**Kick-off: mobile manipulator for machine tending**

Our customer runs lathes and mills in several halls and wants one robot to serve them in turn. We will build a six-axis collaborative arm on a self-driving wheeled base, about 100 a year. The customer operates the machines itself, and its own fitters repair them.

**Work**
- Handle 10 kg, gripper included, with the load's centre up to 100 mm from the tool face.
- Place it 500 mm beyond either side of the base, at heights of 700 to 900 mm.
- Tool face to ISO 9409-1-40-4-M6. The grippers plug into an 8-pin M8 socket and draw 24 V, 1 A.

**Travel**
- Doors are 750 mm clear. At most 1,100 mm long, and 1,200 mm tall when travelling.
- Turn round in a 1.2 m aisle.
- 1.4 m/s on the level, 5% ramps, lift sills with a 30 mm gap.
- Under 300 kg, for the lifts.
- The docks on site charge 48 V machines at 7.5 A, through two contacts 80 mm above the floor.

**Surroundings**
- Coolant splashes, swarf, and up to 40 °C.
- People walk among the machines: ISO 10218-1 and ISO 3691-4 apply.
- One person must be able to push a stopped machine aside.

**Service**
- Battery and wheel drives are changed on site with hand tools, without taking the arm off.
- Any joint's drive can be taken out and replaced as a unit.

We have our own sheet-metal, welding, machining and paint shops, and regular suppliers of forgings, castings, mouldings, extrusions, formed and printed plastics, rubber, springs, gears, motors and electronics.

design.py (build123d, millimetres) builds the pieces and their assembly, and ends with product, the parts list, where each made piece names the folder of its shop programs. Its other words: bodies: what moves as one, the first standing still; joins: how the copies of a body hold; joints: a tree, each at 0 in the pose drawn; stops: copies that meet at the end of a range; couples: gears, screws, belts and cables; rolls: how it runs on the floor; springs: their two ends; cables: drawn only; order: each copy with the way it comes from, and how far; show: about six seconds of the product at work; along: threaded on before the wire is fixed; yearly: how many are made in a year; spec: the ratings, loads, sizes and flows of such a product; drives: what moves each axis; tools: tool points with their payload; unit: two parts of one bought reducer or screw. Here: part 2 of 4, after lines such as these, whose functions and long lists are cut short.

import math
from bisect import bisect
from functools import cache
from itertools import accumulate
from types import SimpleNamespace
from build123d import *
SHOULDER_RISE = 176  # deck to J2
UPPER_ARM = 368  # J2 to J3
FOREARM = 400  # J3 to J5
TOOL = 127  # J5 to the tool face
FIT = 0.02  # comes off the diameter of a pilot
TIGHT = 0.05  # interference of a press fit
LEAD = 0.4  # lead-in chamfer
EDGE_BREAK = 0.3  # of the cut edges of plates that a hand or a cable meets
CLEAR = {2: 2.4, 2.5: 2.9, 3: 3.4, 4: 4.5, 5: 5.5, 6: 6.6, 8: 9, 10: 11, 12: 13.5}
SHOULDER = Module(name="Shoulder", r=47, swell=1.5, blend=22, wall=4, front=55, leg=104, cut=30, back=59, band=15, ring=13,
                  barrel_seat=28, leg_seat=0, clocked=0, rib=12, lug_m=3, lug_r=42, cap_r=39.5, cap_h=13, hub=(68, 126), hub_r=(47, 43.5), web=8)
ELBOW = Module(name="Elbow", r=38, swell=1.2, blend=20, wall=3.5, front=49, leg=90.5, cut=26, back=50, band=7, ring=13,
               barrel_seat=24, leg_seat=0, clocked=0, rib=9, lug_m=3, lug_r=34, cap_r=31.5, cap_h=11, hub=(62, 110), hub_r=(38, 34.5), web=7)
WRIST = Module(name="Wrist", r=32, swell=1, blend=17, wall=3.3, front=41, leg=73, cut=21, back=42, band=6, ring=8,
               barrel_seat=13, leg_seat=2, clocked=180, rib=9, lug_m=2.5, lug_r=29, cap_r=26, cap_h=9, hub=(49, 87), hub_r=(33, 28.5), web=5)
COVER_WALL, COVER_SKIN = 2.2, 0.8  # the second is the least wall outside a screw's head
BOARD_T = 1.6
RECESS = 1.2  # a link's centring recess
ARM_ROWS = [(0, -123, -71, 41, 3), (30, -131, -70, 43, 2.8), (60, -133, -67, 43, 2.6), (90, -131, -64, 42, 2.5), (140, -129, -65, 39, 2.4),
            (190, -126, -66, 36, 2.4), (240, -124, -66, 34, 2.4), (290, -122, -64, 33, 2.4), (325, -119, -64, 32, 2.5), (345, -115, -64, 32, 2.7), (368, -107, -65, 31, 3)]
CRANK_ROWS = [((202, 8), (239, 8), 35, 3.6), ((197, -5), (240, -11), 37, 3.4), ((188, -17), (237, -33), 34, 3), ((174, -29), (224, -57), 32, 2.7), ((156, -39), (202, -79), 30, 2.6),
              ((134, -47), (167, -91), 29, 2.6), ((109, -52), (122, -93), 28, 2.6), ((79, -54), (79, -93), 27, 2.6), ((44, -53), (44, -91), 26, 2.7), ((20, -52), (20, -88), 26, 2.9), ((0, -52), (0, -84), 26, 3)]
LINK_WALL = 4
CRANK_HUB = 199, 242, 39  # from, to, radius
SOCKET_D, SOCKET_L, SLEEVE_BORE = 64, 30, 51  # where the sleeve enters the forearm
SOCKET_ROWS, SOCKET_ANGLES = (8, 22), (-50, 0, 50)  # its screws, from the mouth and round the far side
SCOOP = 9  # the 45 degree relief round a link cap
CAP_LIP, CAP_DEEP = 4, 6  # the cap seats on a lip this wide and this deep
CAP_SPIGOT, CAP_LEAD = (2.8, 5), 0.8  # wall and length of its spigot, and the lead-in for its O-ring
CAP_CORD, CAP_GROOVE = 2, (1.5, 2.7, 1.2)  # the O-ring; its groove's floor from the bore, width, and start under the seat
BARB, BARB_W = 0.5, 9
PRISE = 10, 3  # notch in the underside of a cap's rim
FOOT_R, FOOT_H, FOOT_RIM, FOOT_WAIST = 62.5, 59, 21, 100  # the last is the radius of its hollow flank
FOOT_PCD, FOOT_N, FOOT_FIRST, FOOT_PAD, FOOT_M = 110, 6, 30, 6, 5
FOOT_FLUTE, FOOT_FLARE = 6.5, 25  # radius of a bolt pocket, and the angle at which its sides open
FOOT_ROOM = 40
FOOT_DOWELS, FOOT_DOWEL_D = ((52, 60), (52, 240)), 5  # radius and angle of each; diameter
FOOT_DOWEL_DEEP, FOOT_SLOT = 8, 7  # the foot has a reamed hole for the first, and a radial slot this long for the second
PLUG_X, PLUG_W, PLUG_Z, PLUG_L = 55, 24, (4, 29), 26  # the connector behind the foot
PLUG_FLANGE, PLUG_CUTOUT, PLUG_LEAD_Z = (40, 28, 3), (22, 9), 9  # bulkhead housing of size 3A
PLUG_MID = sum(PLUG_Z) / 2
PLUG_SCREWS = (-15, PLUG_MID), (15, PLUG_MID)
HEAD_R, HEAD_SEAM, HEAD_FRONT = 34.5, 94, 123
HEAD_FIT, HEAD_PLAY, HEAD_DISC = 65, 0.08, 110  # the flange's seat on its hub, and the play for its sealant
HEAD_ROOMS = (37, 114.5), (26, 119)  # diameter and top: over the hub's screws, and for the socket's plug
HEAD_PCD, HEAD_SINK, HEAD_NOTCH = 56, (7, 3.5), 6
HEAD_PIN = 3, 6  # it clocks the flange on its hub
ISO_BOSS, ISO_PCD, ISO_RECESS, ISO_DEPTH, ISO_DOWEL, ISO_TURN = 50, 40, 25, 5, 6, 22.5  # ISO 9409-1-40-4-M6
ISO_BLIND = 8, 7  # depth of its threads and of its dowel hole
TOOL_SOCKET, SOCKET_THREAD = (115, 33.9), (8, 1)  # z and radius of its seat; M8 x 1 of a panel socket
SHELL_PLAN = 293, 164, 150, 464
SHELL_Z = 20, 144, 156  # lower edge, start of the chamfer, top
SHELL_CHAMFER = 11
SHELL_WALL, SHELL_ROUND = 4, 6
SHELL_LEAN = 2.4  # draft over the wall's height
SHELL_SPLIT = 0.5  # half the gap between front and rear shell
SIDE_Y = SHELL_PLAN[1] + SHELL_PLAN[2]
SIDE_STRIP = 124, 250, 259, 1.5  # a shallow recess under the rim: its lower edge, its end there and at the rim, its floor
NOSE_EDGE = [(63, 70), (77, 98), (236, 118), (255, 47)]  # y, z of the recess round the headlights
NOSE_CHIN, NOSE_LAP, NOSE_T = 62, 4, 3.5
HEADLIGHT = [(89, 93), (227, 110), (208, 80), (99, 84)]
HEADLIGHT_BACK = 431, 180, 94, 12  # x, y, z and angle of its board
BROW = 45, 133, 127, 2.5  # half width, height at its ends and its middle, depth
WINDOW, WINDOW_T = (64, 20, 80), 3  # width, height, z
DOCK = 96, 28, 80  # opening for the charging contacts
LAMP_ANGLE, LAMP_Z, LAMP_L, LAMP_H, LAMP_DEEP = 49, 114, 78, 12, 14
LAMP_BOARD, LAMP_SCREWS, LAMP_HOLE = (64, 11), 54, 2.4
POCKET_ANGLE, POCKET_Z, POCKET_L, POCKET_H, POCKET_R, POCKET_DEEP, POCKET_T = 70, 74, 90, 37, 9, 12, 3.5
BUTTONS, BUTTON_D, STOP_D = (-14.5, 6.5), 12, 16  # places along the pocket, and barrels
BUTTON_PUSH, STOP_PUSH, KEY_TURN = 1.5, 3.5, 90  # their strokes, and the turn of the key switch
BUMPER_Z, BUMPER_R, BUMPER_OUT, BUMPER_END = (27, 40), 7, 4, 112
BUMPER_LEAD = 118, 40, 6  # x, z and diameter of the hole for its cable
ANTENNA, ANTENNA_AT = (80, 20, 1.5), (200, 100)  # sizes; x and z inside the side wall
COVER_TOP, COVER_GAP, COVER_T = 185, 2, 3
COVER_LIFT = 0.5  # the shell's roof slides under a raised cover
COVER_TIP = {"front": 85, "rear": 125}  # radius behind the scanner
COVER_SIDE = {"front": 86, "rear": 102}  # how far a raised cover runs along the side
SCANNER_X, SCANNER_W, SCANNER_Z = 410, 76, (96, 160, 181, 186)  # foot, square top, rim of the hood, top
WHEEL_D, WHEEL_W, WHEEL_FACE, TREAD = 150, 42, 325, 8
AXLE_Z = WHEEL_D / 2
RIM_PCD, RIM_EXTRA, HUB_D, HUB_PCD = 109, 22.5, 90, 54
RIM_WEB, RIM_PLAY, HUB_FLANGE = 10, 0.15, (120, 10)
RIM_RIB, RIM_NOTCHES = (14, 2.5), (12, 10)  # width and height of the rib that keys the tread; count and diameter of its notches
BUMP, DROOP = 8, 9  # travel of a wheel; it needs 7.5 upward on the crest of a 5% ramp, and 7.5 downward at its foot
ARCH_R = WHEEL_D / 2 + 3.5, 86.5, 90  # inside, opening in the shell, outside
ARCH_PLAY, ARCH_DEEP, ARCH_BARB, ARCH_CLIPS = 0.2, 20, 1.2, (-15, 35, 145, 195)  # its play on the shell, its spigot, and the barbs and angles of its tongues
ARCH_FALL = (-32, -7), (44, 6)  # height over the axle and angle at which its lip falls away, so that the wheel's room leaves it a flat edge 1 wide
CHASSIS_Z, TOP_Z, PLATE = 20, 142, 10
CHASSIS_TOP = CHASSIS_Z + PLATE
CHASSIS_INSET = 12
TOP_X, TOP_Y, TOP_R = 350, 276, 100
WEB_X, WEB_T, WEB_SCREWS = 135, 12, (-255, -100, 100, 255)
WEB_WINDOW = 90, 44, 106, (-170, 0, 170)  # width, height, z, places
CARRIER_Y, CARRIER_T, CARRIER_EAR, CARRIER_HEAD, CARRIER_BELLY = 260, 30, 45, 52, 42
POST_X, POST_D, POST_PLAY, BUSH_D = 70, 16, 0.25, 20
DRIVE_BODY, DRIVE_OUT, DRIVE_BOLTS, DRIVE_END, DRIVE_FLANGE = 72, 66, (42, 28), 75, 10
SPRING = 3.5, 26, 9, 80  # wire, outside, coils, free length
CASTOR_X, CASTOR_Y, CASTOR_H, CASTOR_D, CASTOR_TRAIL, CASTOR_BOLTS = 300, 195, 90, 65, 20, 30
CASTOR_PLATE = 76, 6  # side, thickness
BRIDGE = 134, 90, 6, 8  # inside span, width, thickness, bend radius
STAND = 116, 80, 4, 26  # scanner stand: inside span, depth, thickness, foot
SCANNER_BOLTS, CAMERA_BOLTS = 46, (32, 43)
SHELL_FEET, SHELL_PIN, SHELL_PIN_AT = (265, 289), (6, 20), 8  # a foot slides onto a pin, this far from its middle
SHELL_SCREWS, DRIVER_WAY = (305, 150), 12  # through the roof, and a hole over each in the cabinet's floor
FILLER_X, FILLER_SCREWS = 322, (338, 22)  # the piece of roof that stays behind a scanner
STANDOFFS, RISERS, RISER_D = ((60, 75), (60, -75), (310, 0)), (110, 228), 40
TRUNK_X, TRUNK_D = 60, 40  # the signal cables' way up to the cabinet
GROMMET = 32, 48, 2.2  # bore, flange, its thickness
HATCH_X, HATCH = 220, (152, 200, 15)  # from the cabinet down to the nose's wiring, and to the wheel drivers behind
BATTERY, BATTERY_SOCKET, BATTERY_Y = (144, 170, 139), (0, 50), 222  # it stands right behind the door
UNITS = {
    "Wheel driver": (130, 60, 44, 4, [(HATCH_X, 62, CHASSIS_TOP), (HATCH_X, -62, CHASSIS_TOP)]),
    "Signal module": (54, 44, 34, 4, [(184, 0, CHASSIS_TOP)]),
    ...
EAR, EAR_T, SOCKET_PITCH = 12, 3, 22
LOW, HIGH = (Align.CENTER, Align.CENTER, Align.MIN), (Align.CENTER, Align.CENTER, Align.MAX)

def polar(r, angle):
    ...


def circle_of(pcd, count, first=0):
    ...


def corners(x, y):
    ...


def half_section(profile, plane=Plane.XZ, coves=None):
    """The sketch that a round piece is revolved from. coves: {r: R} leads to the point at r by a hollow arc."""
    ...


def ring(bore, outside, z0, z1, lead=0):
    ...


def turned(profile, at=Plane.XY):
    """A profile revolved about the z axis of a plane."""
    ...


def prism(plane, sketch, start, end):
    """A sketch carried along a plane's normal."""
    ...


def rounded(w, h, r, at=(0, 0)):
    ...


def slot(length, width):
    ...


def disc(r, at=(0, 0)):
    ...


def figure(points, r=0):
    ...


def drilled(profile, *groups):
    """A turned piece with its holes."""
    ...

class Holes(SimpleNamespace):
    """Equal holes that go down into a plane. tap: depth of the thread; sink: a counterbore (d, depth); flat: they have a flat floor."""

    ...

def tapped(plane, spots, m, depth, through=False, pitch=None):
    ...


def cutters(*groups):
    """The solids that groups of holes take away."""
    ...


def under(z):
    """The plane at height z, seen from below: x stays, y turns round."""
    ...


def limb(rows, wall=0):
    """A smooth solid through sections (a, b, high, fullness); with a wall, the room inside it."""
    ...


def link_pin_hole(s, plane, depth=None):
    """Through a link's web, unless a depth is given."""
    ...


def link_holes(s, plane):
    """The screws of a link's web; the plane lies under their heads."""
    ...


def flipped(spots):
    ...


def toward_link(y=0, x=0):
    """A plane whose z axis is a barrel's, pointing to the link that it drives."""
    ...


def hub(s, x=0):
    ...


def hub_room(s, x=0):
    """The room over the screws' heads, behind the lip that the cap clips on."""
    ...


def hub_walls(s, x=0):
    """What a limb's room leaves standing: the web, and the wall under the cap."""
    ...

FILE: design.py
def hub_cuts(s, x=0):
    """What is machined from a hub: the relief round the cap, the mouth, the drive's side and the screw holes."""
    (near, far), r, clear, plane = s.hub, s.cap_r + 0.5, s.od / 2 + 0.5, toward_link(0, x)
    cap_side = turned([(0, far - CAP_DEEP - 0.5), (s.cap_r - CAP_LIP, far - CAP_DEEP - 0.5), (s.cap_r - CAP_LIP, far, CAP_LEAD), (r, far), (r + SCOOP, far + SCOOP), (0, far + SCOOP)], plane)
    drive_side = turned([(0, near - 5), (s.hub_r[0] + 2, near - 5), (s.hub_r[0] + 2, near), (clear, near), (clear, s.out - RECESS), (s.roller_d / 2, s.out - RECESS),
                         (s.roller_d / 2, s.out), (s.bore / 2, s.out), (s.bore / 2, s.out + s.web + 0.5), (0, s.out + s.web + 0.5)], plane)
    web = toward_link(s.out + s.web, x)
    return [cap_side, drive_side, *cutters(link_holes(s, web), link_pin_hole(s, web))]


ARM_SECTIONS = [((x, y1), (x, y0), half, fullness) for x, y0, y1, half, fullness in ARM_ROWS]
ARM_HUBS = (SHOULDER, 0), (ELBOW, UPPER_ARM)


@cache
def upper_arm_skin():
    with BuildPart() as part:
        add([limb(ARM_SECTIONS), *(hub(s, x) for s, x in ARM_HUBS)])
    return part.part


@cache
def upper_arm_room():
    with BuildPart() as room:
        add(limb(ARM_SECTIONS, LINK_WALL))
        for s, x in ARM_HUBS:
            add(hub_walls(s, x), mode=Mode.SUBTRACT)
            add(hub_room(s, x))
    return room.part


def make_upper_arm():
    with BuildPart() as part:
        add(upper_arm_skin())
        add(upper_arm_room(), mode=Mode.SUBTRACT)
        for s, x in ARM_HUBS:
            add(hub_cuts(s, x), mode=Mode.SUBTRACT)
    return part.part


@cache
def forearm_skin():
    """Its flat end is crowned by the draft"""
    start, end, r = CRANK_HUB
    with BuildPart() as part:
        add(turned([(0, start - 1), (r - 1, start - 1), (r, end - 10), (r, end), (0, end)], Plane.YZ))
        for sign in (1, -1):
            split(bisect_by=Plane((start - 0.5, 0, 0), z_dir=(1, 0, sign * math.tan(math.radians(1.2)))))
        add([limb(CRANK_ROWS), hub(WRIST)])
    return part.part


@cache
def forearm_room():
    start, end, r = CRANK_HUB
    with BuildPart() as room:
        add(limb(CRANK_ROWS[1:], LINK_WALL))
        add([*hub_walls(WRIST), prism(Plane.YZ, disc(r - 0.5), end - SOCKET_L, end)], mode=Mode.SUBTRACT)
        add([hub_room(WRIST), prism(Plane.YZ, disc(r - 1 - LINK_WALL), start + LINK_WALL, end - SOCKET_L)])
    return room.part


def socket_planes():
    """Where the six screws that hold the forearm on its sleeve have their heads."""
    _, end, r = CRANK_HUB
    return [Plane((end - row, *polar(r - 0.6, angle)), (1, 0, 0), (0, *polar(1, angle))) for row in SOCKET_ROWS for angle in SOCKET_ANGLES]


def forearm_holes():
    return [Holes(plane.offset(1), [(0, 0)], CLEAR[5], 9, countersink=13.2) for plane in socket_planes()]


def make_forearm():
    end = CRANK_HUB[1]
    with BuildPart() as part:
        add(forearm_skin())
        add(forearm_room(), mode=Mode.SUBTRACT)
        add(hub_cuts(WRIST), mode=Mode.SUBTRACT)
        add(turned([(0, end - SOCKET_L - 0.5), (SOCKET_D / 2, end - SOCKET_L - 0.5), (SOCKET_D / 2, end - LEAD), (SOCKET_D / 2 + LEAD, end), (0, end)], Plane.YZ), mode=Mode.SUBTRACT)
        add(cutters(*forearm_holes()), mode=Mode.SUBTRACT)
    return part.part


def output_cup(s, face, rim):
    """The inside of a turned link from its web's centre hole to its rim: it is centred on the bearing and clears the gear."""
    return [(s.bore / 2, face, 0.3), (s.roller_d / 2, face), (s.roller_d / 2, face - RECESS, 0.3), (s.od / 2 + 0.5, face - RECESS), (s.od / 2 + 0.5, rim, LEAD)]


def forearm_sleeve_profile():
    """z runs from J3 toward the wrist. Two rows of screws pull its spigot against the forearm's bore; without them the forearm slides off, and bares J4's screws."""
    s, end = ELBOW, FOREARM - CRANK_HUB[1]
    face, rim, spigot = s.leg_at + s.face, s.leg + s.ring, (SOCKET_D - FIT) / 2
    return [*output_cup(s, face, rim), (s.r, rim, LEAD), (s.r, end, LEAD), (spigot, end), (spigot, end + SOCKET_L, 0.8), (SLEEVE_BORE / 2, end + SOCKET_L, 0.8),
            (SLEEVE_BORE / 2, face + s.web), (s.bore / 2, face + s.web, 0.3)]


def forearm_sleeve_holes():
    z, wall = FOREARM - CRANK_HUB[1], (SOCKET_D - SLEEVE_BORE) / 2
    ways = [polar(1, -90 - angle) for angle in SOCKET_ANGLES]
    radial = [tapped(Plane((x * SOCKET_D / 2, y * SOCKET_D / 2, z + row), (0, 0, 1), (x, y, 0)), [(0, 0)], 5, wall + 0.3, True) for row in SOCKET_ROWS for x, y in ways]
    web = ELBOW.leg_at + ELBOW.face + ELBOW.web
    return [link_holes(ELBOW, web), link_pin_hole(ELBOW, web), *radial]


def make_forearm_sleeve():
    return drilled(forearm_sleeve_profile(), *forearm_sleeve_holes())


def cap_seal(s):
    """Bore and cord of a cap's O-ring."""
    return round(2 * (s.cap_r - CAP_LIP - CAP_GROOVE[0])), CAP_CORD


def make_cap_seal(s):
    with BuildPart() as part:
        Torus(sum(cap_seal(s)) / 2, CAP_CORD / 2)
    return part.part


def make_link_cap(s):
    """Its closed spigot carries an O-ring. Three tongues inside it reach round its end, and clip behind the lip of the hub; their sloping backs let go when the cap is prised at its notch."""
    (wall, length), (_, width, start), floor = CAP_SPIGOT, CAP_GROOVE, cap_seal(s)[0] / 2
    r, barb = s.cap_r - CAP_LIP - 0.2, -CAP_DEEP - 0.1
    tongue, ceiling = r - wall - 1, s.cap_h - 1
    with BuildPart() as part:
        Cylinder(s.cap_r, s.cap_h, align=LOW)
        fillet(part.edges().sort_by(Axis.Z)[-1], 3)
        Cylinder(s.cap_r - COVER_WALL, s.cap_h - COVER_WALL, align=LOW, mode=Mode.SUBTRACT)
        revolve(half_section([(r - wall, ceiling), (r, ceiling), (r, -start), (floor, -start), (floor, -start - width), (r, -start - width), (r, -length, 0.3), (r - wall, -length)]), Axis.Z)
        with BuildPart():
            revolve(half_section([(tongue - 1.5, ceiling), (tongue, ceiling), (tongue, barb + 0.25), (r, barb + 0.25), (r + 0.2 + BARB, barb - 0.75), (r + 0.2 + BARB, barb - 1.1),
                                  (r - 0.5, barb - 2.9), (tongue - 1.5, barb - 2.9, 1)]), Axis.Z)
            with BuildSketch():
                with PolarLocations(r, 3, 30):
                    Rectangle(16, BARB_W)
            extrude(amount=s.cap_h + 1, both=True, mode=Mode.INTERSECT)
        with Locations((0, COVER_WALL / 2 - s.cap_r + 0.1, 0)):
            Box(PRISE[0], COVER_WALL + 1, PRISE[1], align=LOW, mode=Mode.SUBTRACT)
    return part.part


# ---------------------------------------------------------------- foot and tool head

FOOT_FACE = SHOULDER_RISE - SHOULDER.leg_at - SHOULDER.face
FOOT_COVES = {FOOT_R: FOOT_WAIST}


def foot_profile():
    s, cup = SHOULDER, output_cup(SHOULDER, 0, FOOT_FACE - FOOT_H)
    return [*[(r, FOOT_FACE - z, *edge) for r, z, *edge in cup], (s.r + 1, FOOT_H, 0.8), (FOOT_R, FOOT_RIM), (FOOT_R, 0, 0.8),
            (FOOT_ROOM, 0, LEAD), (FOOT_ROOM, FOOT_FACE - s.web), (s.bore / 2, FOOT_FACE - s.web, 0.3)]


def foot_flute():
    """A bolt pocket on the x axis."""
    x, y = polar(FOOT_FLUTE, 90 + FOOT_FLARE)
    dx, dy = polar(24, FOOT_FLARE)
    centre = FOOT_PCD / 2
    with BuildSketch() as sketch:
        with BuildLine():
            Polyline((centre + x, y), (centre + x + dx, y + dy), (centre + x + dx, -y - dy), (centre + x, -y))
            ThreePointArc((centre + x, y), (centre - FOOT_FLUTE, 0), (centre + x, -y))
        make_face()
    return sketch.sketch


PLUG_FACE = Plane((PLUG_X, 0, 0), (0, 1, 0), (1, 0, 0))


def plug_seat():
    return rounded(PLUG_FLANGE[0] + 0.6, PLUG_FLANGE[1] + 0.6, 3.5, (0, PLUG_MID))


def foot_slot():
    """Its flanks clock the foot, and its length takes up the scatter of the dowels' distance."""
    radius, angle = FOOT_DOWELS[1]
    with BuildSketch() as sketch:
        with PolarLocations(radius, 1, angle):
            SlotOverall(FOOT_SLOT, FOOT_DOWEL_D + FIT)
    return sketch.sketch


def foot_holes():
    web = under(FOOT_FACE - SHOULDER.web)
    return [Holes(under(0), circle_of(FOOT_PCD, FOOT_N, FOOT_FIRST), CLEAR[FOOT_M], FOOT_PAD), link_holes(SHOULDER, web), link_pin_hole(SHOULDER, web),
            Holes(under(0), flipped([polar(*FOOT_DOWELS[0])]), FOOT_DOWEL_D, FOOT_DOWEL_DEEP, ream=True), Holes(PLUG_FACE, [(0, PLUG_MID)], *PLUG_CUTOUT, flat=True),
            Holes(PLUG_FACE, [(0, PLUG_LEAD_Z)], 6, PLUG_X - FOOT_ROOM + 1), tapped(PLUG_FACE, PLUG_SCREWS, 3, 8)]


def make_foot():
    with BuildPart() as part:
        revolve(half_section(foot_profile(), coves=FOOT_COVES), Axis.Z)
        with BuildSketch(Plane.XY.offset(FOOT_PAD)):
            with PolarLocations(0, FOOT_N, FOOT_FIRST):
                add(foot_flute())
        extrude(amount=FOOT_H, mode=Mode.SUBTRACT)
        add(prism(PLUG_FACE, plug_seat(), 0, FOOT_R), mode=Mode.SUBTRACT)
        extrude(foot_slot(), FOOT_DOWEL_DEEP, mode=Mode.SUBTRACT)
        add(cutters(*foot_holes()), mode=Mode.SUBTRACT)
    return part.part


def make_foot_connector():
    """The pendant's socket, with its hood and locking lever."""
    high, middle = PLUG_Z[1] - PLUG_Z[0], PLUG_MID
    with BuildPart() as part:
        extrude(PLUG_FACE * rounded(PLUG_W, high, 3.5, (0, middle)), PLUG_L)
        extrude(PLUG_FACE * rounded(*PLUG_FLANGE[:2], 3.5, (0, middle)), PLUG_FLANGE[2])
        add(prism(PLUG_FACE, rounded(PLUG_W + 3, high - 9, 1, (0, middle)), 12, PLUG_L - 3))
        add(prism(PLUG_FACE, rounded(3, 12, 1, (2 - PLUG_W / 2, middle - 2)), PLUG_L - 4, PLUG_L + 16))
        add(prism(PLUG_FACE, rounded(PLUG_W - 10, 4, 1, (0, PLUG_Z[1])), 9, PLUG_L - 5))
        add(cutters(Holes(PLUG_FACE.offset(PLUG_L), PLUG_SCREWS, CLEAR[3], PLUG_L, sink=(5.8, PLUG_L - PLUG_FLANGE[2]))), mode=Mode.SUBTRACT)
    return part.part


def tool_hub_profile():
    s = WRIST
    face, rim, fit = s.leg_at + s.face, s.leg + s.ring, (HEAD_FIT - HEAD_PLAY) / 2
    return [*output_cup(s, face, rim), (s.r + 0.5, rim, LEAD), (HEAD_R, HEAD_SEAM - 3), (HEAD_R, HEAD_SEAM - 0.2, 0.3), (fit, HEAD_SEAM - 0.2), (fit, HEAD_DISC, LEAD),
            (HEAD_ROOMS[0][0] / 2 - 0.3, HEAD_DISC), (HEAD_ROOMS[0][0] / 2 - 0.3, face + s.web, 0.2), (s.bore / 2, face + s.web, 0.8)]


def head_pin_hole(plane):
    return Holes(plane, [(HEAD_PCD / 2, 0)], HEAD_PIN[0], HEAD_PIN[1] / 2 + 0.8, ream=True)


def tool_hub_holes():
    face = WRIST.leg_at + WRIST.face
    web = face + WRIST.web
    return [link_holes(WRIST, web), link_pin_hole(WRIST, web), tapped(HEAD_DISC, circle_of(HEAD_PCD, 4, 45), 3, HEAD_DISC - face + RECESS, True), head_pin_hole(HEAD_DISC)]


def make_tool_hub():
    return drilled(tool_hub_profile(), *tool_hub_holes())


def tool_flange_profile():
    """No hole of its face goes through to the inside."""
    (wide, low), (slim, high) = HEAD_ROOMS
    return [(0, high), (slim / 2, high), (slim / 2, low, LEAD), (wide / 2, low), (wide / 2, HEAD_DISC, 0.3), (HEAD_FIT / 2, HEAD_DISC), (HEAD_FIT / 2, HEAD_SEAM, LEAD), (HEAD_R, HEAD_SEAM, 0.3),
            (HEAD_R, HEAD_FRONT, 1), (ISO_BOSS / 2, HEAD_FRONT), (ISO_BOSS / 2, TOOL, 0.5), (ISO_RECESS / 2, TOOL, 0.5), (ISO_RECESS / 2, TOOL - ISO_DEPTH), (0, TOOL - ISO_DEPTH)]


SOCKET_FACE = Plane((0, TOOL_SOCKET[1], TOOL_SOCKET[0]), (1, 0, 0), (0, 1, 0))


def tool_flange_holes():
    sink = HEAD_SINK[0], TOOL - HEAD_FRONT + HEAD_SINK[1]
    return [Holes(TOOL, circle_of(HEAD_PCD, 4, 45), CLEAR[3], TOOL - HEAD_DISC, sink=sink), Holes(TOOL, circle_of(ISO_BOSS, 4, 45), HEAD_NOTCH, TOOL - HEAD_FRONT, flat=True),
            tapped(TOOL, circle_of(ISO_PCD, 4, ISO_TURN), 6, ISO_BLIND[0]), Holes(TOOL, [polar(ISO_PCD / 2, ISO_TURN - 135)], ISO_DOWEL, ISO_BLIND[1], ream=True),
            Holes(SOCKET_FACE.offset(2), [(0, 0)], 12, 2, flat=True), Holes(SOCKET_FACE, [(0, 0)], 5, TOOL_SOCKET[1] - HEAD_ROOMS[1][0] / 2 + 0.5),
            tapped(SOCKET_FACE, [(0, 0)], SOCKET_THREAD[0], 8.5, pitch=SOCKET_THREAD[1]), head_pin_hole(under(HEAD_DISC))]


def make_tool_flange():
    return drilled(tool_flange_profile(), *tool_flange_holes())


def make_tool_socket():
    """A circular socket with a sealing collar, under its screwed dust cap."""
    with BuildPart() as part:
        revolve(half_section([(0, -8), (4, -8, LEAD), (4, 0), (5.5, 0), (5.5, 5), (4.5, 5), (4.5, 6), (6, 6), (6, 14, 1), (0, 14)]), Axis.Z)
        with BuildSketch(Plane.XY.offset(1)):
            RegularPolygon(6.5, 6, major_radius=False)
        extrude(amount=2.5)
        with Locations((0, 0, 14)):
            Box(1, 12, 1.6, mode=Mode.SUBTRACT)
        with Locations((0, 0, 7)), PolarLocations(6.2, 12, 15):  # the cap's grip
            Cylinder(0.6, 5.5, align=LOW, mode=Mode.SUBTRACT)
    return part.part


# ---------------------------------------------------------------- shell of the base

def bow(plan):
    """Distance from the centre of a plan's end arc to a corner's centre, and the angle at which the two arcs meet."""
    x, y, r, apex = plan
    reach = ((apex - x - r) ** 2 + y * y) / (2 * (apex - x - r))
    return reach, math.degrees(math.asin(y / reach))


def on_corner(plan, angle, out=0):
    """A point of the rear right corner, out from the plan; angle 90 is where the side begins."""
    x, y = polar(plan[2] + out, angle)
    return plan[0] + x, plan[1] + y


def outline(plan, out=0, z=0):
    """Straight sides, round corners and bowed ends."""
    meet = bow(plan)[1]
    end, mid, side = (on_corner(plan, angle, out) for angle in (meet, (meet + 90) / 2, 90))
    with BuildSketch(Plane.XY.offset(z)) as sketch:
        with BuildLine():
            ThreePointArc((end[0], -end[1]), (plan[3] + out, 0), end)
            ThreePointArc((-end[0], -end[1]), (-plan[3] - out, 0), (-end[0], end[1]))
            for sx, sy in corners(1, 1):
                ThreePointArc(*[(sx * x, sy * y) for x, y in (end, mid, side)])
            for sy in (1, -1):
                Line((side[0], sy * side[1]), (-side[0], sy * side[1]))
        make_face()
    return sketch.sketch


def lean(z):
    low, rim, _ = SHELL_Z
    return SHELL_LEAN * ((low + rim) / 2 - z) / (rim - low)


@cache
def hull(inset=0, past=0):
    """The solid that the shell encloses, inset from its outer face."""
    low, rim, top = SHELL_Z
    ease = inset * math.tan(math.radians(22.5))
    with BuildPart() as part:
        loft([outline(SHELL_PLAN, lean(low - past) - inset, low - past), outline(SHELL_PLAN, lean(rim) - inset, rim - ease),
              outline(SHELL_PLAN, lean(rim) - SHELL_CHAMFER - ease, top - inset)], ruled=True)
        if inset < SHELL_ROUND:
            fillet([edge for level in part.edges().group_by(Axis.Z) for edge in level if edge.bounding_box().size.Z < 0.01 and edge.center().Z > low + 1], SHELL_ROUND - inset)
    return part.part


def corner_face(angle, z, sx=1, sy=1, out=0):
    """A plane that touches a corner of the shell and looks outward; its y axis points up."""
    (x, y), (nx, ny) = on_corner(SHELL_PLAN, angle, out), polar(1, angle)
    return Plane((sx * x, sy * y, z), (-sy * ny, sx * nx, 0), (sx * nx, sy * ny, 0))


NOSE = Plane((-SHELL_PLAN[3], 0, 0), (0, -1, 0), (-1, 0, 0))
TAIL = Plane((SHELL_PLAN[3], 0, 0), (0, 1, 0), (1, 0, 0))
ENDS = {"front": -1, "rear": 1}


def side_face(sy):
    return Plane((0, sy * SIDE_Y, AXLE_Z), (-sy, 0, 0), (0, sy, 0))


def nose_recess():
    """The recess round the headlights, as seen from ahead."""
    with BuildSketch() as sketch:
        with BuildLine():
            Polyline(*NOSE_EDGE, *[(-y, z) for y, z in reversed(NOSE_EDGE)])
            ThreePointArc((-NOSE_EDGE[0][0], NOSE_EDGE[0][1]), (0, NOSE_CHIN), NOSE_EDGE[0])
        make_face()
        fillet(sketch.vertices(), 5.5)
    return sketch.sketch


def brow():
    half, ends, middle, _ = BROW
    with BuildSketch() as sketch:
        with BuildLine():
            Polyline((half, ends), (half, SHELL_Z[2] + 10), (-half, SHELL_Z[2] + 10), (-half, ends))
            ThreePointArc((-half, ends), (0, middle), (half, ends))
        make_face()
        fillet(sketch.vertices(), 3.5)
    return sketch.sketch


def side_strip(end, sy):
    """It runs out in the wheel opening and over the rim."""
    low, short, long, _ = SIDE_STRIP
    rim, top = SHELL_Z[1:]
    points = [(30, low), (short, low), (short + (long - short) * (top - low) / (rim - low), top), (30, top)]
    return figure([(-sy * ENDS[end] * x, z - AXLE_Z) for x, z in points][::-sy * ENDS[end]], 5.5)

def shell_windows(end):
    """What is routed out of a shell half from the sides: (name, plane, sketch, depth)."""
    cuts = []
    for sy in (1, -1):
        cuts += [("wheel opening", side_face(sy), disc(ARCH_R[1]), SIDE_Y - WHEEL_FACE + WHEEL_W + 3), ("side strip", side_face(sy), side_strip(end, sy), SIDE_STRIP[3]),
                 ("lamp slot", corner_face(LAMP_ANGLE, LAMP_Z, ENDS[end], sy), slot(LAMP_L, LAMP_H), 13),
                 ("pocket opening", corner_face(POCKET_ANGLE, POCKET_Z, ENDS[end], sy), rounded(POCKET_L, POCKET_H, POCKET_R), 14)]
    x, z, d = BUMPER_LEAD
    cuts.append(("bumper lead", side_face(ENDS[end]), disc(d / 2, (-x, z - AXLE_Z)), 6))
    if end == "front":
        return cuts + [("headlight recess", NOSE, nose_recess(), 66), ("window", NOSE, rounded(*WINDOW[:2], 3.5, (0, WINDOW[2])), 7), ("brow", NOSE, brow(), BROW[3])]
    return cuts + [("charging opening", TAIL, rounded(*DOCK[:2], 5.5, (0, DOCK[2])), 8)]


def cover_openings(end):
    """The hatch, and the ways for the risers and the cables"""
    risers = [disc(RISER_D / 2 + 1.5, (ENDS[end] * RISERS[0], sy * RISERS[1])) for sy in (1, -1)]
    return [rounded(*HATCH, (ENDS[end] * HATCH_X, 0)), *risers, *[disc(GROMMET[1] / 2 + 2, (TRUNK_X, 0))] * (end == "rear")]


def cover_holes(end):
    return Holes(COVER_TOP, [(ENDS[end] * x, y) for x, y in STANDOFFS], CLEAR[5], COVER_T)


SCANNER_WAY = SCANNER_W + 1.2


def roof_openings(end):
    """Slots for scanner, hatch and risers. They are open toward the other half, so that a half slides off lengthwise under the cabinet"""
    open_slot = lambda x, width, r, y=0: rounded(x + r + 2, width, r, (ENDS[end] * (x - r - 2) / 2, y))
    middle = open_slot(HATCH_X + HATCH[0] / 2, *HATCH[1:]) + open_slot(SCANNER_X + SCANNER_WAY / 2, SCANNER_WAY, 4.6)
    return [middle, *[open_slot(RISERS[0] + RISER_D / 2 + 1.5, RISER_D + 3, RISER_D / 2, sy * RISERS[1]) for sy in (1, -1)]]


def roof_holes(end):
    return Holes(SHELL_Z[2], [(ENDS[end] * SHELL_SCREWS[0], sy * SHELL_SCREWS[1]) for sy in (1, -1)], CLEAR[5], SHELL_WALL)


def make_shell(end):
    with BuildPart() as part:
        add(hull())
        add(hull(SHELL_WALL, 1), mode=Mode.SUBTRACT)
        split(bisect_by=Plane((ENDS[end] * SHELL_SPLIT, 0, 0), z_dir=(ENDS[end], 0, 0)))
        for _, plane, sketch, depth in shell_windows(end):
            add(prism(plane, sketch, -depth, 5), mode=Mode.SUBTRACT)
        add([prism(Plane.XY, sketch, SHELL_Z[2] - 7, SHELL_Z[2] + 1) for sketch in roof_openings(end)], mode=Mode.SUBTRACT)
        add(cutters(roof_holes(end)), mode=Mode.SUBTRACT)
    return part.part


def filler_plan():
    end = SCANNER_X - SCANNER_WAY / 2
    return rounded(end - FILLER_X, SCANNER_WAY - 0.8, 1, ((end + FILLER_X) / 2, 0))


def filler_holes():
    return Holes(SHELL_Z[2], [(FILLER_SCREWS[0], sy * FILLER_SCREWS[1]) for sy in (1, -1)], CLEAR[4], SHELL_WALL)


def make_roof_filler():
    """It closes the roof's slot between a raised cover and its scanner, and stays on the frame"""
    return plate(filler_plan(), SHELL_Z[2] - SHELL_WALL, SHELL_WALL, filler_holes())


def headlight(side, grow=0):
    with BuildSketch() as sketch:
        add(figure([(side * y, z) for y, z in HEADLIGHT]))
        if grow:
            offset(amount=grow)
    return sketch.sketch


def make_nose_panel(side):
    """The floor of the recess, bonded behind the shell. side 1 is the left one, toward -y."""
    with BuildSketch() as lap:
        add(nose_recess())
        offset(amount=NOSE_LAP)
    with BuildPart() as part:
        add(prism(NOSE, lap.sketch, -90, 5))
        add(hull(SHELL_WALL, 1), mode=Mode.INTERSECT)
        add([hull(SHELL_WALL + NOSE_T, 2), prism(NOSE, headlight(side, 0.2), -90, 5)], mode=Mode.SUBTRACT)
        split(bisect_by=Plane((0, -0.1 * side, 0), z_dir=(0, -side, 0)))
    return part.part


def headlight_back(side):
    x, y, z, angle = HEADLIGHT_BACK
    nx, ny = polar(1, angle)
    return Plane((-x, -side * y, z), (-side * ny, nx, 0), (nx, side * ny, 0))


LAMP_SPOTS = [(-LAMP_SCREWS / 2, 0), (LAMP_SCREWS / 2, 0)]


def lamp_room(back, depth):
    """The hollow for the LEDs in the back of a lens, and the pilot holes of the board's screws."""
    return [prism(back, rounded(LAMP_SCREWS - 8, 8.6, 1), -depth, 1), *cutters(Holes(back, LAMP_SPOTS, 1.7, 5.5))]


def make_headlight(side):
    with BuildPart() as part:
        add(prism(NOSE, headlight(side), -90, 5))
        add(hull(SHELL_WALL - 0.6), mode=Mode.INTERSECT)
        split(bisect_by=headlight_back(side), keep=Keep.BOTTOM)
        add(prism(headlight_back(side), rounded(*LAMP_BOARD, 1), -4, 0))
        add(lamp_room(headlight_back(side), 6.5), mode=Mode.SUBTRACT)
    return part.part


def make_corner_lamp():
    with BuildPart() as part:
        add(prism(Plane.XY, slot(LAMP_L - 0.3, LAMP_H - 0.3), -LAMP_DEEP, 3))
        add(corner_face(LAMP_ANGLE, LAMP_Z).to_local_coords(hull(-0.6)), mode=Mode.INTERSECT)
        add(lamp_room(under(-LAMP_DEEP), LAMP_DEEP - 3.5), mode=Mode.SUBTRACT)
    return part.part


def make_lamp_board():
    with BuildPart() as part:
        extrude(rounded(*LAMP_BOARD, 1), BOARD_T)
        add(cutters(Holes(BOARD_T, LAMP_SPOTS, LAMP_HOLE, BOARD_T)), mode=Mode.SUBTRACT)
    return part.part


def window_pane():
    return rounded(WINDOW[0] - 0.2, WINDOW[1] - 0.2, 3.4)


def make_nose_window():
    with BuildPart() as part:
        extrude(window_pane(), WINDOW_T)
    return part.part


def make_pocket(places, hole):
    """A tub for buttons, bonded behind the shell."""
    with BuildPart() as part:
        extrude(rounded(POCKET_L + 8, POCKET_H + 10, POCKET_R + 4), -POCKET_DEEP - POCKET_T)
        add(corner_face(POCKET_ANGLE, POCKET_Z).to_local_coords(hull(SHELL_WALL, 1)), mode=Mode.INTERSECT)
        extrude(rounded(POCKET_L, POCKET_H, POCKET_R), -POCKET_DEEP, mode=Mode.SUBTRACT)
        add(cutters(Holes(-POCKET_DEEP, [(x, 0) for x in places], hole + 0.3, POCKET_T)), mode=Mode.SUBTRACT)
    return part.part


def make_button_body():
    return drilled([(0, -20), (5, -20), (5, -12), (BUTTON_D / 2, -12), (BUTTON_D / 2, 0), (7.5, 0), (7.5, 2, 0.8), (5.6, 2), (5.6, -2), (2.6, -2), (2.6, -4),
                    (3.6, -4), (3.6, -5 - BUTTON_PUSH), (0, -5 - BUTTON_PUSH)])


def make_button_face():
    return drilled([(0, -5), (3.5, -5), (3.5, -4), (2.5, -4), (2.5, 0), (5.5, 0), (5.5, 2.5, 0.5), (0, 2.5)])


def make_key_switch_body():
    """A quarter of its wall is cut away just above the floor for the barrel's lug"""
    with BuildPart() as part:
        revolve(half_section([(0, -20), (5, -20), (5, -12), (BUTTON_D / 2, -12), (BUTTON_D / 2, 0), (7.5, 0), (7.5, 2, 0.8), (4.05, 2), (4.05, -6), (0, -6)]), Axis.Z)
        with BuildSketch(Plane.XY.offset(-6)):
            with Locations((-1, -1)):
                Rectangle(7, 7, align=Align.MIN)
            Circle(5.1, mode=Mode.INTERSECT)
        extrude(amount=2, mode=Mode.SUBTRACT)
    return part.part


def make_key_switch_barrel():
    """The key is out"""
    with BuildPart() as part:
        revolve(half_section([(0, -5.95), (4, -5.95), (4, 2.5, 0.4), (0, 2.5)]), Axis.Z)
        with Locations((4, 0, -5)):
            Box(1.6, 2, 1.9)
        with Locations((0, 0, 2.5)):
            Box(1.5, 5, 6, align=HIGH, mode=Mode.SUBTRACT)
    return part.part


def make_panel_nut(d):
    with BuildPart() as part:
        with BuildSketch(Plane.XY.offset(-POCKET_T)):
            RegularPolygon(d / 2 + 1.5, 6, major_radius=False)
            Circle(d / 2, mode=Mode.SUBTRACT)
        extrude(amount=-3)
    return part.part


def make_stop_body():
    """Collar, threaded barrel and two opening contacts."""
    with BuildPart() as part:
        revolve(half_section([(0, -10), (STOP_D / 2, -10), (STOP_D / 2, 0), (10.5, 0), (10.5, 5, 1), (6.6, 5), (6.6, 3.5), (7.1, 3.5), (7.1, 1.5 - STOP_PUSH), (0, 1.5 - STOP_PUSH)]), Axis.Z)
        with Locations((0, 0, -10)):
            Box(11, 11, 20, align=HIGH)
    return part.part


def make_stop_head():
    with BuildPart() as part:
        revolve(half_section([(0, 1.5), (7, 1.5), (7, 3.5), (6.5, 3.5), (6.5, 9), (11.5, 9, 1), (12.5, 14), (12, 22, 2.5), (0, 22)]), Axis.Z)
        with PolarLocations(13, 10):  # grip for the twist that frees it
            Cylinder(1.4, 24, align=LOW, mode=Mode.SUBTRACT)
    return part.part


def make_wheel_arch():
    """Four tongues, in windows of its spigot, clip behind the two halves of the shell; their sloping backs let go at a pull."""
    inner, opening, outer = ARCH_R
    proud, r = WHEEL_FACE - SIDE_Y - 1, opening - ARCH_PLAY
    with BuildPart() as part:
        revolve(half_section([(outer, -8), (outer, 0), (inner + 2.5, proud), (inner + 1, proud), (inner + 1, -8)]), Axis.Z)
        add(side_face(1).to_local_coords(hull(-ARCH_PLAY)), mode=Mode.SUBTRACT)
        revolve(half_section([(inner, -ARCH_DEEP), (r, -ARCH_DEEP, 0.8), (r, 3), (inner + 1.8, proud), (inner, proud)]), Axis.Z)
        for angle in ARCH_CLIPS:
            wall, radial = lean(AXLE_Z + polar(opening, angle)[1]) - SHELL_WALL, Plane(Rot(0, 0, angle) * Plane.XZ.location)
            root, tip, barb = 2.5 - ARCH_DEEP, opening + ARCH_BARB, wall - ARCH_BARB - 0.2
            add(prism(radial, figure([(inner - 1, root), (r + 1, root), (r + 1, wall + 1.2), (inner - 1, wall + 1.2)]), -BARB_W / 2 - 1, BARB_W / 2 + 1), mode=Mode.SUBTRACT)
            tongue = [(r - 1.5, root - 1), (r - 0.2, root - 1), (r - 0.2, barb - 3), (tip, barb - 0.4), (tip, barb), (r - 0.2, wall + 0.2), (r - 1.5, wall + 0.2)]
            add(prism(radial, figure(tongue), -BARB_W / 2, BARB_W / 2))
        for rise, room in ((-DROOP, 1.5), (BUMP, 0.8)):  # room for the wheel's travel
            add(prism(Plane.XY, disc(WHEEL_D / 2 + room, (0, rise)), -ARCH_DEEP - 1, proud + 1), mode=Mode.SUBTRACT)
        for height, fall in ARCH_FALL:
            split(bisect_by=Plane((0, height, proud), z_dir=(0, *polar(1, 90 - fall))), keep=Keep.BOTTOM)
        split(bisect_by=Plane((0, SHELL_Z[0] - AXLE_Z, 0), z_dir=(0, 1, 0)))
    return part.part


def make_antenna():
    """A flat dipole on adhesive film, behind the plastic of the shell"""
    with BuildPart() as part:
        extrude(rounded(*ANTENNA[:2], 2), ANTENNA[2])
    return part.part


def make_bumper():
    """A twin-rib safety edge round the tail; turned about, it goes round the nose."""
    meet = bow(SHELL_PLAN)[1]
    end, mid, side = (on_corner(SHELL_PLAN, angle, BUMPER_OUT) for angle in (meet, (meet + 90) / 2, 90))
    with BuildLine() as path:
        Line((BUMPER_END, side[1]), side)
        ThreePointArc(side, mid, end)
        ThreePointArc(end, (SHELL_PLAN[3] + BUMPER_OUT, 0), (end[0], -end[1]))
        ThreePointArc(*flipped([end, mid, side]))
        Line((side[0], -side[1]), (BUMPER_END, -side[1]))
    low, high = BUMPER_Z[0] - BUMPER_R, BUMPER_Z[1] + BUMPER_R
    back = figure([(lean(low - 1) - BUMPER_OUT, low - 1), (12, low - 1), (12, high + 1), (lean(high + 1) - BUMPER_OUT, high + 1)])
    with BuildPart() as part:
        with BuildSketch(Plane((BUMPER_END, side[1], 0), (0, 1, 0), (1, 0, 0))):
            with Locations(*[(0, z) for z in BUMPER_Z]):
                Circle(BUMPER_R)
            with Locations((-2, sum(BUMPER_Z) / 2)):
                Rectangle(5, BUMPER_Z[1] - BUMPER_Z[0])
            add(back, mode=Mode.INTERSECT)
        sweep(path=path.line)
        for sy in (1, -1):  # end plugs
            with BuildPart():
                for z in BUMPER_Z:
                    add(turned([(0, -1), (BUMPER_R - 0.7, -1), (BUMPER_R - 0.7, 3), (4.6, 5.5), (2, 7), (0, 7)], Plane((BUMPER_END, sy * side[1], z), (0, 1, 0), (-1, 0, 0))))
                split(bisect_by=Plane((0, sy * (SIDE_Y + lean(low) + 0.1), 0), z_dir=(0, sy, 0)))
    return part.part


def make_shell_foot():
    """Bonded inside the shell. It slides over the chassis until a pin ends its slot, and has a slot from each end to suit all four corners"""
    wall = lambda z: SIDE_Y - SHELL_WALL + lean(CHASSIS_TOP + z) - SHELL_FEET[1]
    half, r = 18, SHELL_PIN[0] / 2 + 0.2
    with BuildPart() as part:
        add(prism(Plane.YZ, figure([(-9, 0), (wall(0), 0), (wall(30), 30), (wall(30) - 4, 30), (4, 18), (-9, 18)]), -half, half))
        chamfer(part.edges().group_by(Axis.Z)[0].filter_by(Axis.Y), 1.5)
        with BuildSketch():
            with PolarLocations(half, 2):
                SlotCenterToCenter(2 * (half - SHELL_PIN_AT), 2 * r)
                RegularPolygon(r + 2.5, 4)
        extrude(amount=SHELL_PIN[1] - PLATE + 1, mode=Mode.SUBTRACT)
    return part.part


def cover_plan(end, inset, z, past=0):
    sx, y = ENDS[end], SIDE_Y - inset
    x = COVER_SIDE[end] - inset * math.tan(math.radians(22.5))
    with BuildSketch(Plane.XY.offset(z)) as sketch:
        add(figure([(-sx * past, y), (sx * x, y), (sx * (x + y), 0), (sx * x, -y), (-sx * past, -y)]))
        fillet(sketch.vertices().sort_by(Axis.X)[0 if sx < 0 else -1], COVER_TIP[end] - inset)
        fillet([v for v in sketch.vertices() if abs(abs(v.X) - x) < 0.01], 8 - inset)
    return sketch.sketch


@cache
def cover_body(end, inset, below=0, past=20):
    with BuildPart() as part:
        loft([cover_plan(end, inset - below / 30, SHELL_Z[2] - below, past), cover_plan(end, inset + 1 - inset / 30, COVER_TOP - inset, past)], ruled=True)
        fillet(part.edges().group_by(Axis.Z)[-1].filter_by(lambda e: abs(e.center().X + ENDS[end] * past) > 0.1), COVER_T + 1.5 - inset)
    return part.part


def make_raised_cover(end):
    with BuildPart() as part:
        add(cover_body(end, 0))
        add(cover_body(end, COVER_T, 1, 25), mode=Mode.SUBTRACT)
        split(bisect_by=Plane((ENDS[end] * COVER_GAP, 0, 0), z_dir=(ENDS[end], 0, 0)))
        split(bisect_by=Plane.XY.offset(SHELL_Z[2] + COVER_LIFT))
        add([prism(side_face(sy), disc(ARCH_R[2] + 0.5), -8, 5) for sy in (1, -1)], mode=Mode.SUBTRACT)
        add([prism(Plane.XY, sketch, COVER_TOP - 6, COVER_TOP + 1) for sketch in cover_openings(end)], mode=Mode.SUBTRACT)
        add(cutters(cover_holes(end)), mode=Mode.SUBTRACT)
    return part.part


STANDOFF_H = COVER_TOP - COVER_T - TOP_Z - PLATE
STANDOFFS_XY = [(sx * x, y) for sx in (-1, 1) for x, y in STANDOFFS]


def make_standoff():
    """It stands on the frame, and carries a raised cover"""
    with BuildPart() as part:
        with BuildSketch():
            RegularPolygon(5, 6, major_radius=False)
        extrude(amount=STANDOFF_H)
        Cylinder(2.5, 8, align=HIGH)
        add(cutters(tapped(STANDOFF_H, [(0, 0)], 5, 10)), mode=Mode.SUBTRACT)
    return part.part


# ---------------------------------------------------------------- frame and running gear but for the wheels

def plate(sketch, z, thickness, *groups, deburred=False):
    """A piece cut from flat plate, with its holes. deburred: its cut edges are broken on both faces."""
    with BuildPart() as part:
        extrude(Plane.XY.offset(z) * sketch, thickness, dir=(0, 0, 1))
        if deburred:
            chamfer(part.faces().filter_by(Plane.XY).edges(), EDGE_BREAK)
        if groups:
            add(cutters(*groups), mode=Mode.SUBTRACT)
    return part.part


def folded(path, thickness, radius, width, *groups):
    """A strip along y whose middle follows (x, z) points, with round bends."""
    with BuildPart() as part:
        with BuildSketch(Plane.XZ):
            with BuildLine() as line:
                FilletPolyline(*path, radius=radius + thickness / 2)
                offset(amount=thickness / 2, side=Side.BOTH, closed=True)
            make_face()
            for end, before in ((path[0], path[1]), (path[-1], path[-2])):  # square ends
                way = (Vector(*end) - Vector(*before)).normalized()
                with Locations(Vector(*end) + way * thickness):
                    Rectangle(2 * thickness, 2 * thickness, mode=Mode.SUBTRACT)
        extrude(amount=width / 2, both=True)
        if groups:
            add(cutters(*groups), mode=Mode.SUBTRACT)
    return part.part


def unit_spots(name, at=(0, 0)):
    length, width = UNITS[name][:2]
    x = length / 2 + EAR / 2
    return [(at[0] + dx, at[1] + dy) for dx, dy in (corners(x, width / 2 - 10) if width > 90 else [(x, 0), (-x, 0)])]


def unit_threads(z, depth):
    """The tapped holes for all units that stand at height z."""
    found = [(m, spot) for name, (*_, m, places) in UNITS.items() for at in places if at[2] == z for spot in unit_spots(name, at)]
    return [tapped(z, [spot for size, spot in found if size == m], m, depth, True) for m in sorted({size for size, _ in found})]


def socket_row(name):
    length, width = UNITS[name][:2]
    count = max(length // 26, 1)
    return [(SOCKET_PITCH * (k - (count - 1) / 2), 13 - width / 2 if width > 50 else 0) for k in range(count)]


def make_unit(name):
    """An electrical unit: a case on two ears, with fins if it gets warm, and a row of keyed sockets on top."""
    length, width, height, m, _ = UNITS[name]
    with BuildPart() as part:
        extrude(rounded(length + 2 * EAR, width, 3), EAR_T)
        extrude(rounded(length, width, 2), height - 6)
        with Locations((0, 0, height - 6)):
            with Locations(*socket_row(name)):
                Box(18, 12, 6, align=LOW)
            if width > 50:
                with Locations((0, 12)):
                    with GridLocations(0, 9, 1, (width - 30) // 9):
                        Box(length - 12, 2, 6, align=LOW)
        add(cutters(Holes(EAR_T, unit_spots(name), CLEAR[m], EAR_T)), mode=Mode.SUBTRACT)
    return part.part


def chassis_plan():
    wheel, belly = WHEEL_D / 2 + 2, CARRIER_HEAD + 2  # half the widths of the two steps of a notch
    with BuildSketch() as sketch:
        add(outline(SHELL_PLAN, -CHASSIS_INSET))
        with Locations(*corners(CASTOR_X, CASTOR_Y)):
            Circle(BRIDGE[0] / 2 - 5, mode=Mode.SUBTRACT)
        with Locations((0, SIDE_Y), (0, -SIDE_Y)):
            RectangleRounded(2 * wheel, 2 * (SIDE_Y - WHEEL_FACE + WHEEL_W + 4), 6, mode=Mode.SUBTRACT)
            RectangleRounded(2 * belly, 2 * (SIDE_Y - CARRIER_Y + CARRIER_T / 2 + 14), 3, mode=Mode.SUBTRACT)  # a carrier's belly drops into it
        for x in (wheel, belly):  # the corners that the notches leave are rounded for the hand
            fillet(sketch.vertices().filter_by(lambda v: math.isclose(abs(v.X), x)).group_by(lambda v: round(abs(v.Y)))[-1], 2)
    return sketch.sketch


STAND_FOOT = STAND[0] / 2 + STAND[2] + STAND[3] - 8
SHELL_PINS = corners(SHELL_FEET[0] - SHELL_PIN_AT, SHELL_FEET[1])


def chassis_holes():
    below = under(CHASSIS_Z)
    return [Holes(below, corners(POST_X, CARRIER_Y), CLEAR[8], PLATE, countersink=17.9), Holes(CHASSIS_TOP, SHELL_PINS, SHELL_PIN[0], PLATE, ream=True),
            tapped(CHASSIS_TOP, corners(SCANNER_X, STAND_FOOT), 5, PLATE, True), *unit_threads(CHASSIS_TOP, PLATE)]


def chassis_mouths():
    """Where drills and taps break out on the open underside, their burrs are countersunk away."""
    return [Holes(under(CHASSIS_Z), flipped(h.spots), h.d, EDGE_BREAK, countersink=h.d + 2 * EDGE_BREAK, flat=True) for h in chassis_holes() if not h.countersink]


def make_chassis():
    return plate(chassis_plan(), CHASSIS_Z, PLATE, *chassis_holes(), *chassis_mouths(), deburred=True)


def web_plan():
    """It lies flat here: x across the base, y up."""
    width, height, z, places = WEB_WINDOW
    with BuildSketch() as sketch:
        Rectangle(2 * TOP_Y, TOP_Z - CHASSIS_TOP, align=(Align.CENTER, Align.MIN))
        with Locations(*[(x, z - CHASSIS_TOP) for x in places]):
            RectangleRounded(width, height, 12, mode=Mode.SUBTRACT)
    return sketch.sketch


def web_holes():
    return [tapped(Plane((0, TOP_Z - CHASSIS_TOP, WEB_T / 2), (1, 0, 0), (0, 1, 0)), [(x, 0) for x in WEB_SCREWS], 6, 12)]


def make_web():
    return plate(web_plan(), 0, WEB_T, *web_holes())


def ways_down():
    return [disc(TRUNK_D / 2, (TRUNK_X, 0)), *[rounded(*HATCH, (sx * HATCH_X, 0)) for sx in (1, -1)]]


def top_plan():
    with BuildSketch() as sketch:
        RectangleRounded(2 * TOP_X, 2 * TOP_Y, TOP_R)
        add(ways_down(), mode=Mode.SUBTRACT)
    return sketch.sketch


def top_holes():
    top = TOP_Z + PLATE
    return [Holes(top, [(sx * WEB_X, y) for sx in (1, -1) for y in WEB_SCREWS], CLEAR[6], PLATE, countersink=13.44), Holes(top, corners(POST_X, CARRIER_Y), CLEAR[8], PLATE, countersink=17.9),
            tapped(top, corners(*RISERS), 10, PLATE, True), tapped(top, [*STANDOFFS_XY, *corners(*SHELL_SCREWS)], 5, PLATE, True), tapped(top, corners(*FILLER_SCREWS), 4, PLATE, True)]


def make_top_plate():
    return plate(top_plan(), TOP_Z, PLATE, *top_holes())


def bridge_strip():
    span, width, t, radius = BRIDGE
    x, z = (span + t) / 2, CASTOR_H + t / 2
    return [(-x, CHASSIS_TOP), (-x, z), (x, z), (x, CHASSIS_TOP)], t, radius, width


def bridge_holes():
    return [tapped(CASTOR_H + BRIDGE[2], corners(CASTOR_BOLTS, CASTOR_BOLTS), 6, BRIDGE[2], True)]


def make_castor_bridge():
    return folded(*bridge_strip(), *bridge_holes())


def stand_strip():
    span, depth, t, foot = STAND
    x, low, high = (span + t) / 2, CHASSIS_TOP + t / 2, SCANNER_Z[0] - t / 2
    return [(-x - t / 2 - foot, low), (-x, low), (-x, high), (x, high), (x, low), (x + t / 2 + foot, low)], t, t, depth


def stand_holes():
    """It lies across the base: its y axis points to the end that it serves."""
    t = STAND[2]
    return [Holes(CHASSIS_TOP + t, [(STAND_FOOT, 0), (-STAND_FOOT, 0)], CLEAR[5], t), tapped(SCANNER_Z[0], [(SCANNER_BOLTS, 0), (-SCANNER_BOLTS, 0)], 4, t, True),
            Holes(SCANNER_Z[0], [(sx * CAMERA_BOLTS[1], CAMERA_BOLTS[0]) for sx in (1, -1)], CLEAR[3], t)]


def make_scanner_stand():
    return folded(*stand_strip(), *stand_holes())


BATTERY_SPOTS = corners(BATTERY[0] / 2 - 20, (BATTERY[1] + EAR) / 2)


def make_battery():
    """It stands on two ears; its lid has a socket and a sunk handle."""
    length, width, height = BATTERY
    with BuildPart() as part:
        extrude(rounded(length, width, 6), height)
        fillet(part.edges().group_by(Axis.Z)[-1], 3)
        extrude(rounded(length - 20, width + 2 * EAR, 3), EAR_T)
        add(prism(Plane.XY, rounded(60, 20, 2, BATTERY_SOCKET), height, height + 6))
        add(prism(Plane.XY, rounded(100, 60, 8), height - 22, height), mode=Mode.SUBTRACT)
        add(prism(Plane.XY, rounded(110, 14, 1), height - 6, height))
        add(cutters(Holes(EAR_T, BATTERY_SPOTS, CLEAR[5], EAR_T)), mode=Mode.SUBTRACT)
    return part.part


def make_scanner():
    """Its y axis points the way that it looks."""
    foot, square, hood, top = SCANNER_Z
    with BuildPart() as part:
        add(prism(Plane.XY, rounded(SCANNER_W, SCANNER_W, 4), foot, square))
        chamfer(part.edges().group_by(Axis.Z)[-1], 1)
        add(prism(Plane.XY, rounded(2 * SCANNER_BOLTS + 12, 20, 3), foot, foot + 4))
        revolve(half_section([(0, square), (28, square), (34, hood), (36, hood), (36, top, 0.8), (24, top), (24, top - 0.5), (0, top - 0.5)]), Axis.Z)
        add(cutters(Holes(foot + 4, [(SCANNER_BOLTS, 0), (-SCANNER_BOLTS, 0)], CLEAR[4], 4)), mode=Mode.SUBTRACT)
    return part.part


def hanging_threads():
    return tapped(SCANNER_Z[0] - STAND[2], [(sx * CAMERA_BOLTS[1], CAMERA_BOLTS[0]) for sx in (1, -1)], 3, 7)


def make_end_unit(camera):
    """The camera, or the charging contacts: they hang under a scanner stand."""
    face = Plane((0, CAMERA_BOLTS[0] + 8, WINDOW[2]), (-1, 0, 0), (0, 1, 0))
    with BuildPart() as part:
        add(prism(face, rounded(2 * CAMERA_BOLTS[1] + 12, 2 * (SCANNER_Z[0] - STAND[2] - WINDOW[2]), 2), -22, 0))
        for x in (-22, 22):
            add(prism(face, disc(6, (x, 0)) if camera else rounded(34, 18, 2, (x, 0)), 0, 2))
        add(cutters(hanging_threads()), mode=Mode.SUBTRACT)
    return part.part


def castor_holes():
    """The screws go in from below, through the chassis' opening."""
    return Holes(under(CASTOR_H - CASTOR_PLATE[1]), corners(CASTOR_BOLTS, CASTOR_BOLTS), CLEAR[6], CASTOR_PLATE[1])


def make_castor_plate():
    side, t = CASTOR_PLATE
    with BuildPart() as part:
        add(prism(Plane.XY, rounded(side, side, 6), CASTOR_H - t, CASTOR_H))
        add(prism(Plane.XY, disc(24), CASTOR_H - 12, CASTOR_H - t))
        add(cutters(castor_holes()), mode=Mode.SUBTRACT)
    return part.part


def make_castor_fork():
    """A swivel ring with one blade between the two wheels."""
    top, axle = CASTOR_H - 12.2, CASTOR_D / 2
    with BuildPart() as part:
        add(prism(Plane.XY, disc(30), top - 8, top))
        add(prism(Plane.XZ, figure([(-22, top - 6), (24, top - 6), (CASTOR_TRAIL + 13, axle - 11), (CASTOR_TRAIL - 12, axle - 11)], 4), -4, 4))
        add(prism(Plane.XZ, disc(5.05, (CASTOR_TRAIL, axle)), -5, 5), mode=Mode.SUBTRACT)
    return part.part


def make_castor_wheels():
    r = CASTOR_D / 2
    half = [(5, 4.3), (12, 4.3), (12, 5), (r, 5, 2), (r, 24, 2), (r - 8, 24), (r - 10, 21), (9, 21), (9, 24), (0, 24)]
    return drilled([*half, *[(p[0], -p[1], *p[2:]) for p in reversed(half)]])


# A wheel carrier is drawn from the axle: x along the base, y up, z outward from its middle plane.
CARRIER_LOW = CHASSIS_TOP + DROOP - AXLE_Z


def carrier_plan():
    ear, top, x = CARRIER_LOW + CARRIER_EAR, TOP_Z - BUMP - AXLE_Z, POST_X + CARRIER_T / 2 + 2
    half = [(24, -CARRIER_BELLY), (DRIVE_BOLTS[0], CARRIER_LOW), (x, CARRIER_LOW), (x, ear), (CARRIER_HEAD, ear), (CARRIER_HEAD, 38), (16, top)]
    with BuildSketch() as sketch:
        add(figure([*half, *[(-x, y) for x, y in reversed(half)]]))
        fillet([v for v in sketch.vertices() if abs(abs(v.X) - CARRIER_HEAD) < 0.01 and abs(v.Y - ear) < 0.01 or abs(abs(v.X) - DRIVE_BOLTS[0]) < 0.01], 4.5)
    return sketch.sketch


def carrier_holes():
    ears = Plane((0, CARRIER_LOW, 0), (1, 0, 0), (0, -1, 0))
    return [tapped(CARRIER_T / 2, corners(*DRIVE_BOLTS), 6, 14), Holes(ears, [(POST_X, 0), (-POST_X, 0)], BUSH_D, CARRIER_EAR, ream=True)]


def make_wheel_carrier():
    with BuildPart() as part:
        extrude(carrier_plan(), CARRIER_T / 2, both=True)
        Hole(DRIVE_BODY / 2)
        add(cutters(*carrier_holes()), mode=Mode.SUBTRACT)
    return part.part


def make_guide_bush():
    return drilled(ring(POST_D, BUSH_D + TIGHT, 0, CARRIER_EAR - 5, 0.5))


def guide_post_profile():
    r = (POST_D - POST_PLAY) / 2
    return [(0, CHASSIS_TOP), (r, CHASSIS_TOP, 0.8), (r, TOP_Z, 0.8), (0, TOP_Z)]


def guide_post_holes():
    return [tapped(plane, [(0, 0)], 8, 14) for plane in (TOP_Z, under(CHASSIS_TOP))]


def make_guide_post():
    return drilled(guide_post_profile(), *guide_post_holes())


SPRING_Z = CHASSIS_TOP + DROOP + CARRIER_EAR


def make_wheel_spring():
    return drilled(ring(SPRING[1] - 2 * SPRING[0], SPRING[1], 0, TOP_Z - SPRING_Z))


WHEEL_OUT = WHEEL_FACE - CARRIER_Y
DRIVE_FACE = WHEEL_OUT - RIM_WEB - HUB_FLANGE[1] + 2
RIM_SPOTS = circle_of(RIM_PCD, 8) + circle_of(RIM_PCD, 2, RIM_EXTRA)


def make_wheel_drive():
    """Servo motor with brake and encoder, on a planetary reducer. All behind its flange passes the carrier's bore, so it comes out through the wheel's opening, with its leads."""
    flange, end, r = CARRIER_T / 2, DRIVE_END - CARRIER_Y, (DRIVE_BODY - FIT) / 2
    with BuildPart() as part:
        revolve(half_section([(0, end), (28, end, 1), (28, end + 24), (31.5, end + 24, 1), (31.5, -flange - 42), (33, -flange - 42, 1), (33, -flange), (r, -flange, 1),
                              (r, DRIVE_FACE - 10.3, 1), (0, DRIVE_FACE - 10.3)]), Axis.Z)
        add(prism(Plane.XY, rounded(100, 76, 10), flange, flange + DRIVE_FLANGE))
        add(prism(Plane.XY, rounded(22, 14, 2, (0, 26)), end, end + 24))
        add(cutters(Holes(flange + DRIVE_FLANGE, corners(*DRIVE_BOLTS), CLEAR[6], DRIVE_FLANGE)), mode=Mode.SUBTRACT)
    return part.part


def drive_threads():
    return tapped(DRIVE_FACE, circle_of(HUB_PCD, 6), 4, 10, True)


def make_drive_flange():
    return drilled([(0, DRIVE_FACE - 10), ((DRIVE_OUT - FIT) / 2, DRIVE_FACE - 10), ((DRIVE_OUT - FIT) / 2, DRIVE_FACE, 0.5), (0, DRIVE_FACE)], drive_threads())


def wheel_hub_profile():
    step, r = WHEEL_OUT - RIM_WEB, HUB_FLANGE[0] / 2
    return [(0, DRIVE_FACE), (DRIVE_OUT / 2, DRIVE_FACE), (DRIVE_OUT / 2, DRIVE_FACE - 2, LEAD), (r, DRIVE_FACE - 2, 0.8), (r, step, 0.8), ((HUB_D - RIM_PLAY) / 2, step), ((HUB_D - RIM_PLAY) / 2, WHEEL_OUT, 0.8), (0, WHEEL_OUT)]


def wheel_hub_holes():
    return [Holes(WHEEL_OUT, circle_of(HUB_PCD, 6), CLEAR[4], WHEEL_OUT - DRIVE_FACE, sink=(7.5, 6)), tapped(WHEEL_OUT - RIM_WEB, RIM_SPOTS, 5, HUB_FLANGE[1], True)]


def make_wheel_hub():
    return drilled(wheel_hub_profile(), *wheel_hub_holes())


def wheel_rim_profile():
    r, bore, back = WHEEL_D / 2 - TREAD, HUB_FLANGE[0] / 2 + 1, WHEEL_OUT - WHEEL_W
    high, land = RIM_RIB[1], (WHEEL_W - RIM_RIB[0]) / 2
    rib = [(r, WHEEL_OUT - land), (r + high, WHEEL_OUT - land, 0.5), (r + high, back + land, 0.5), (r, back + land)]
    return [(HUB_D / 2, WHEEL_OUT, 0.8), (r, WHEEL_OUT), *rib, (r, back), (bore, back, 0.8), (bore, WHEEL_OUT - RIM_WEB), (HUB_D / 2, WHEEL_OUT - RIM_WEB, 0.8)]


def wheel_rim_holes():
    return [Holes(WHEEL_OUT, RIM_SPOTS, CLEAR[5], RIM_WEB, sink=(10, 6))]
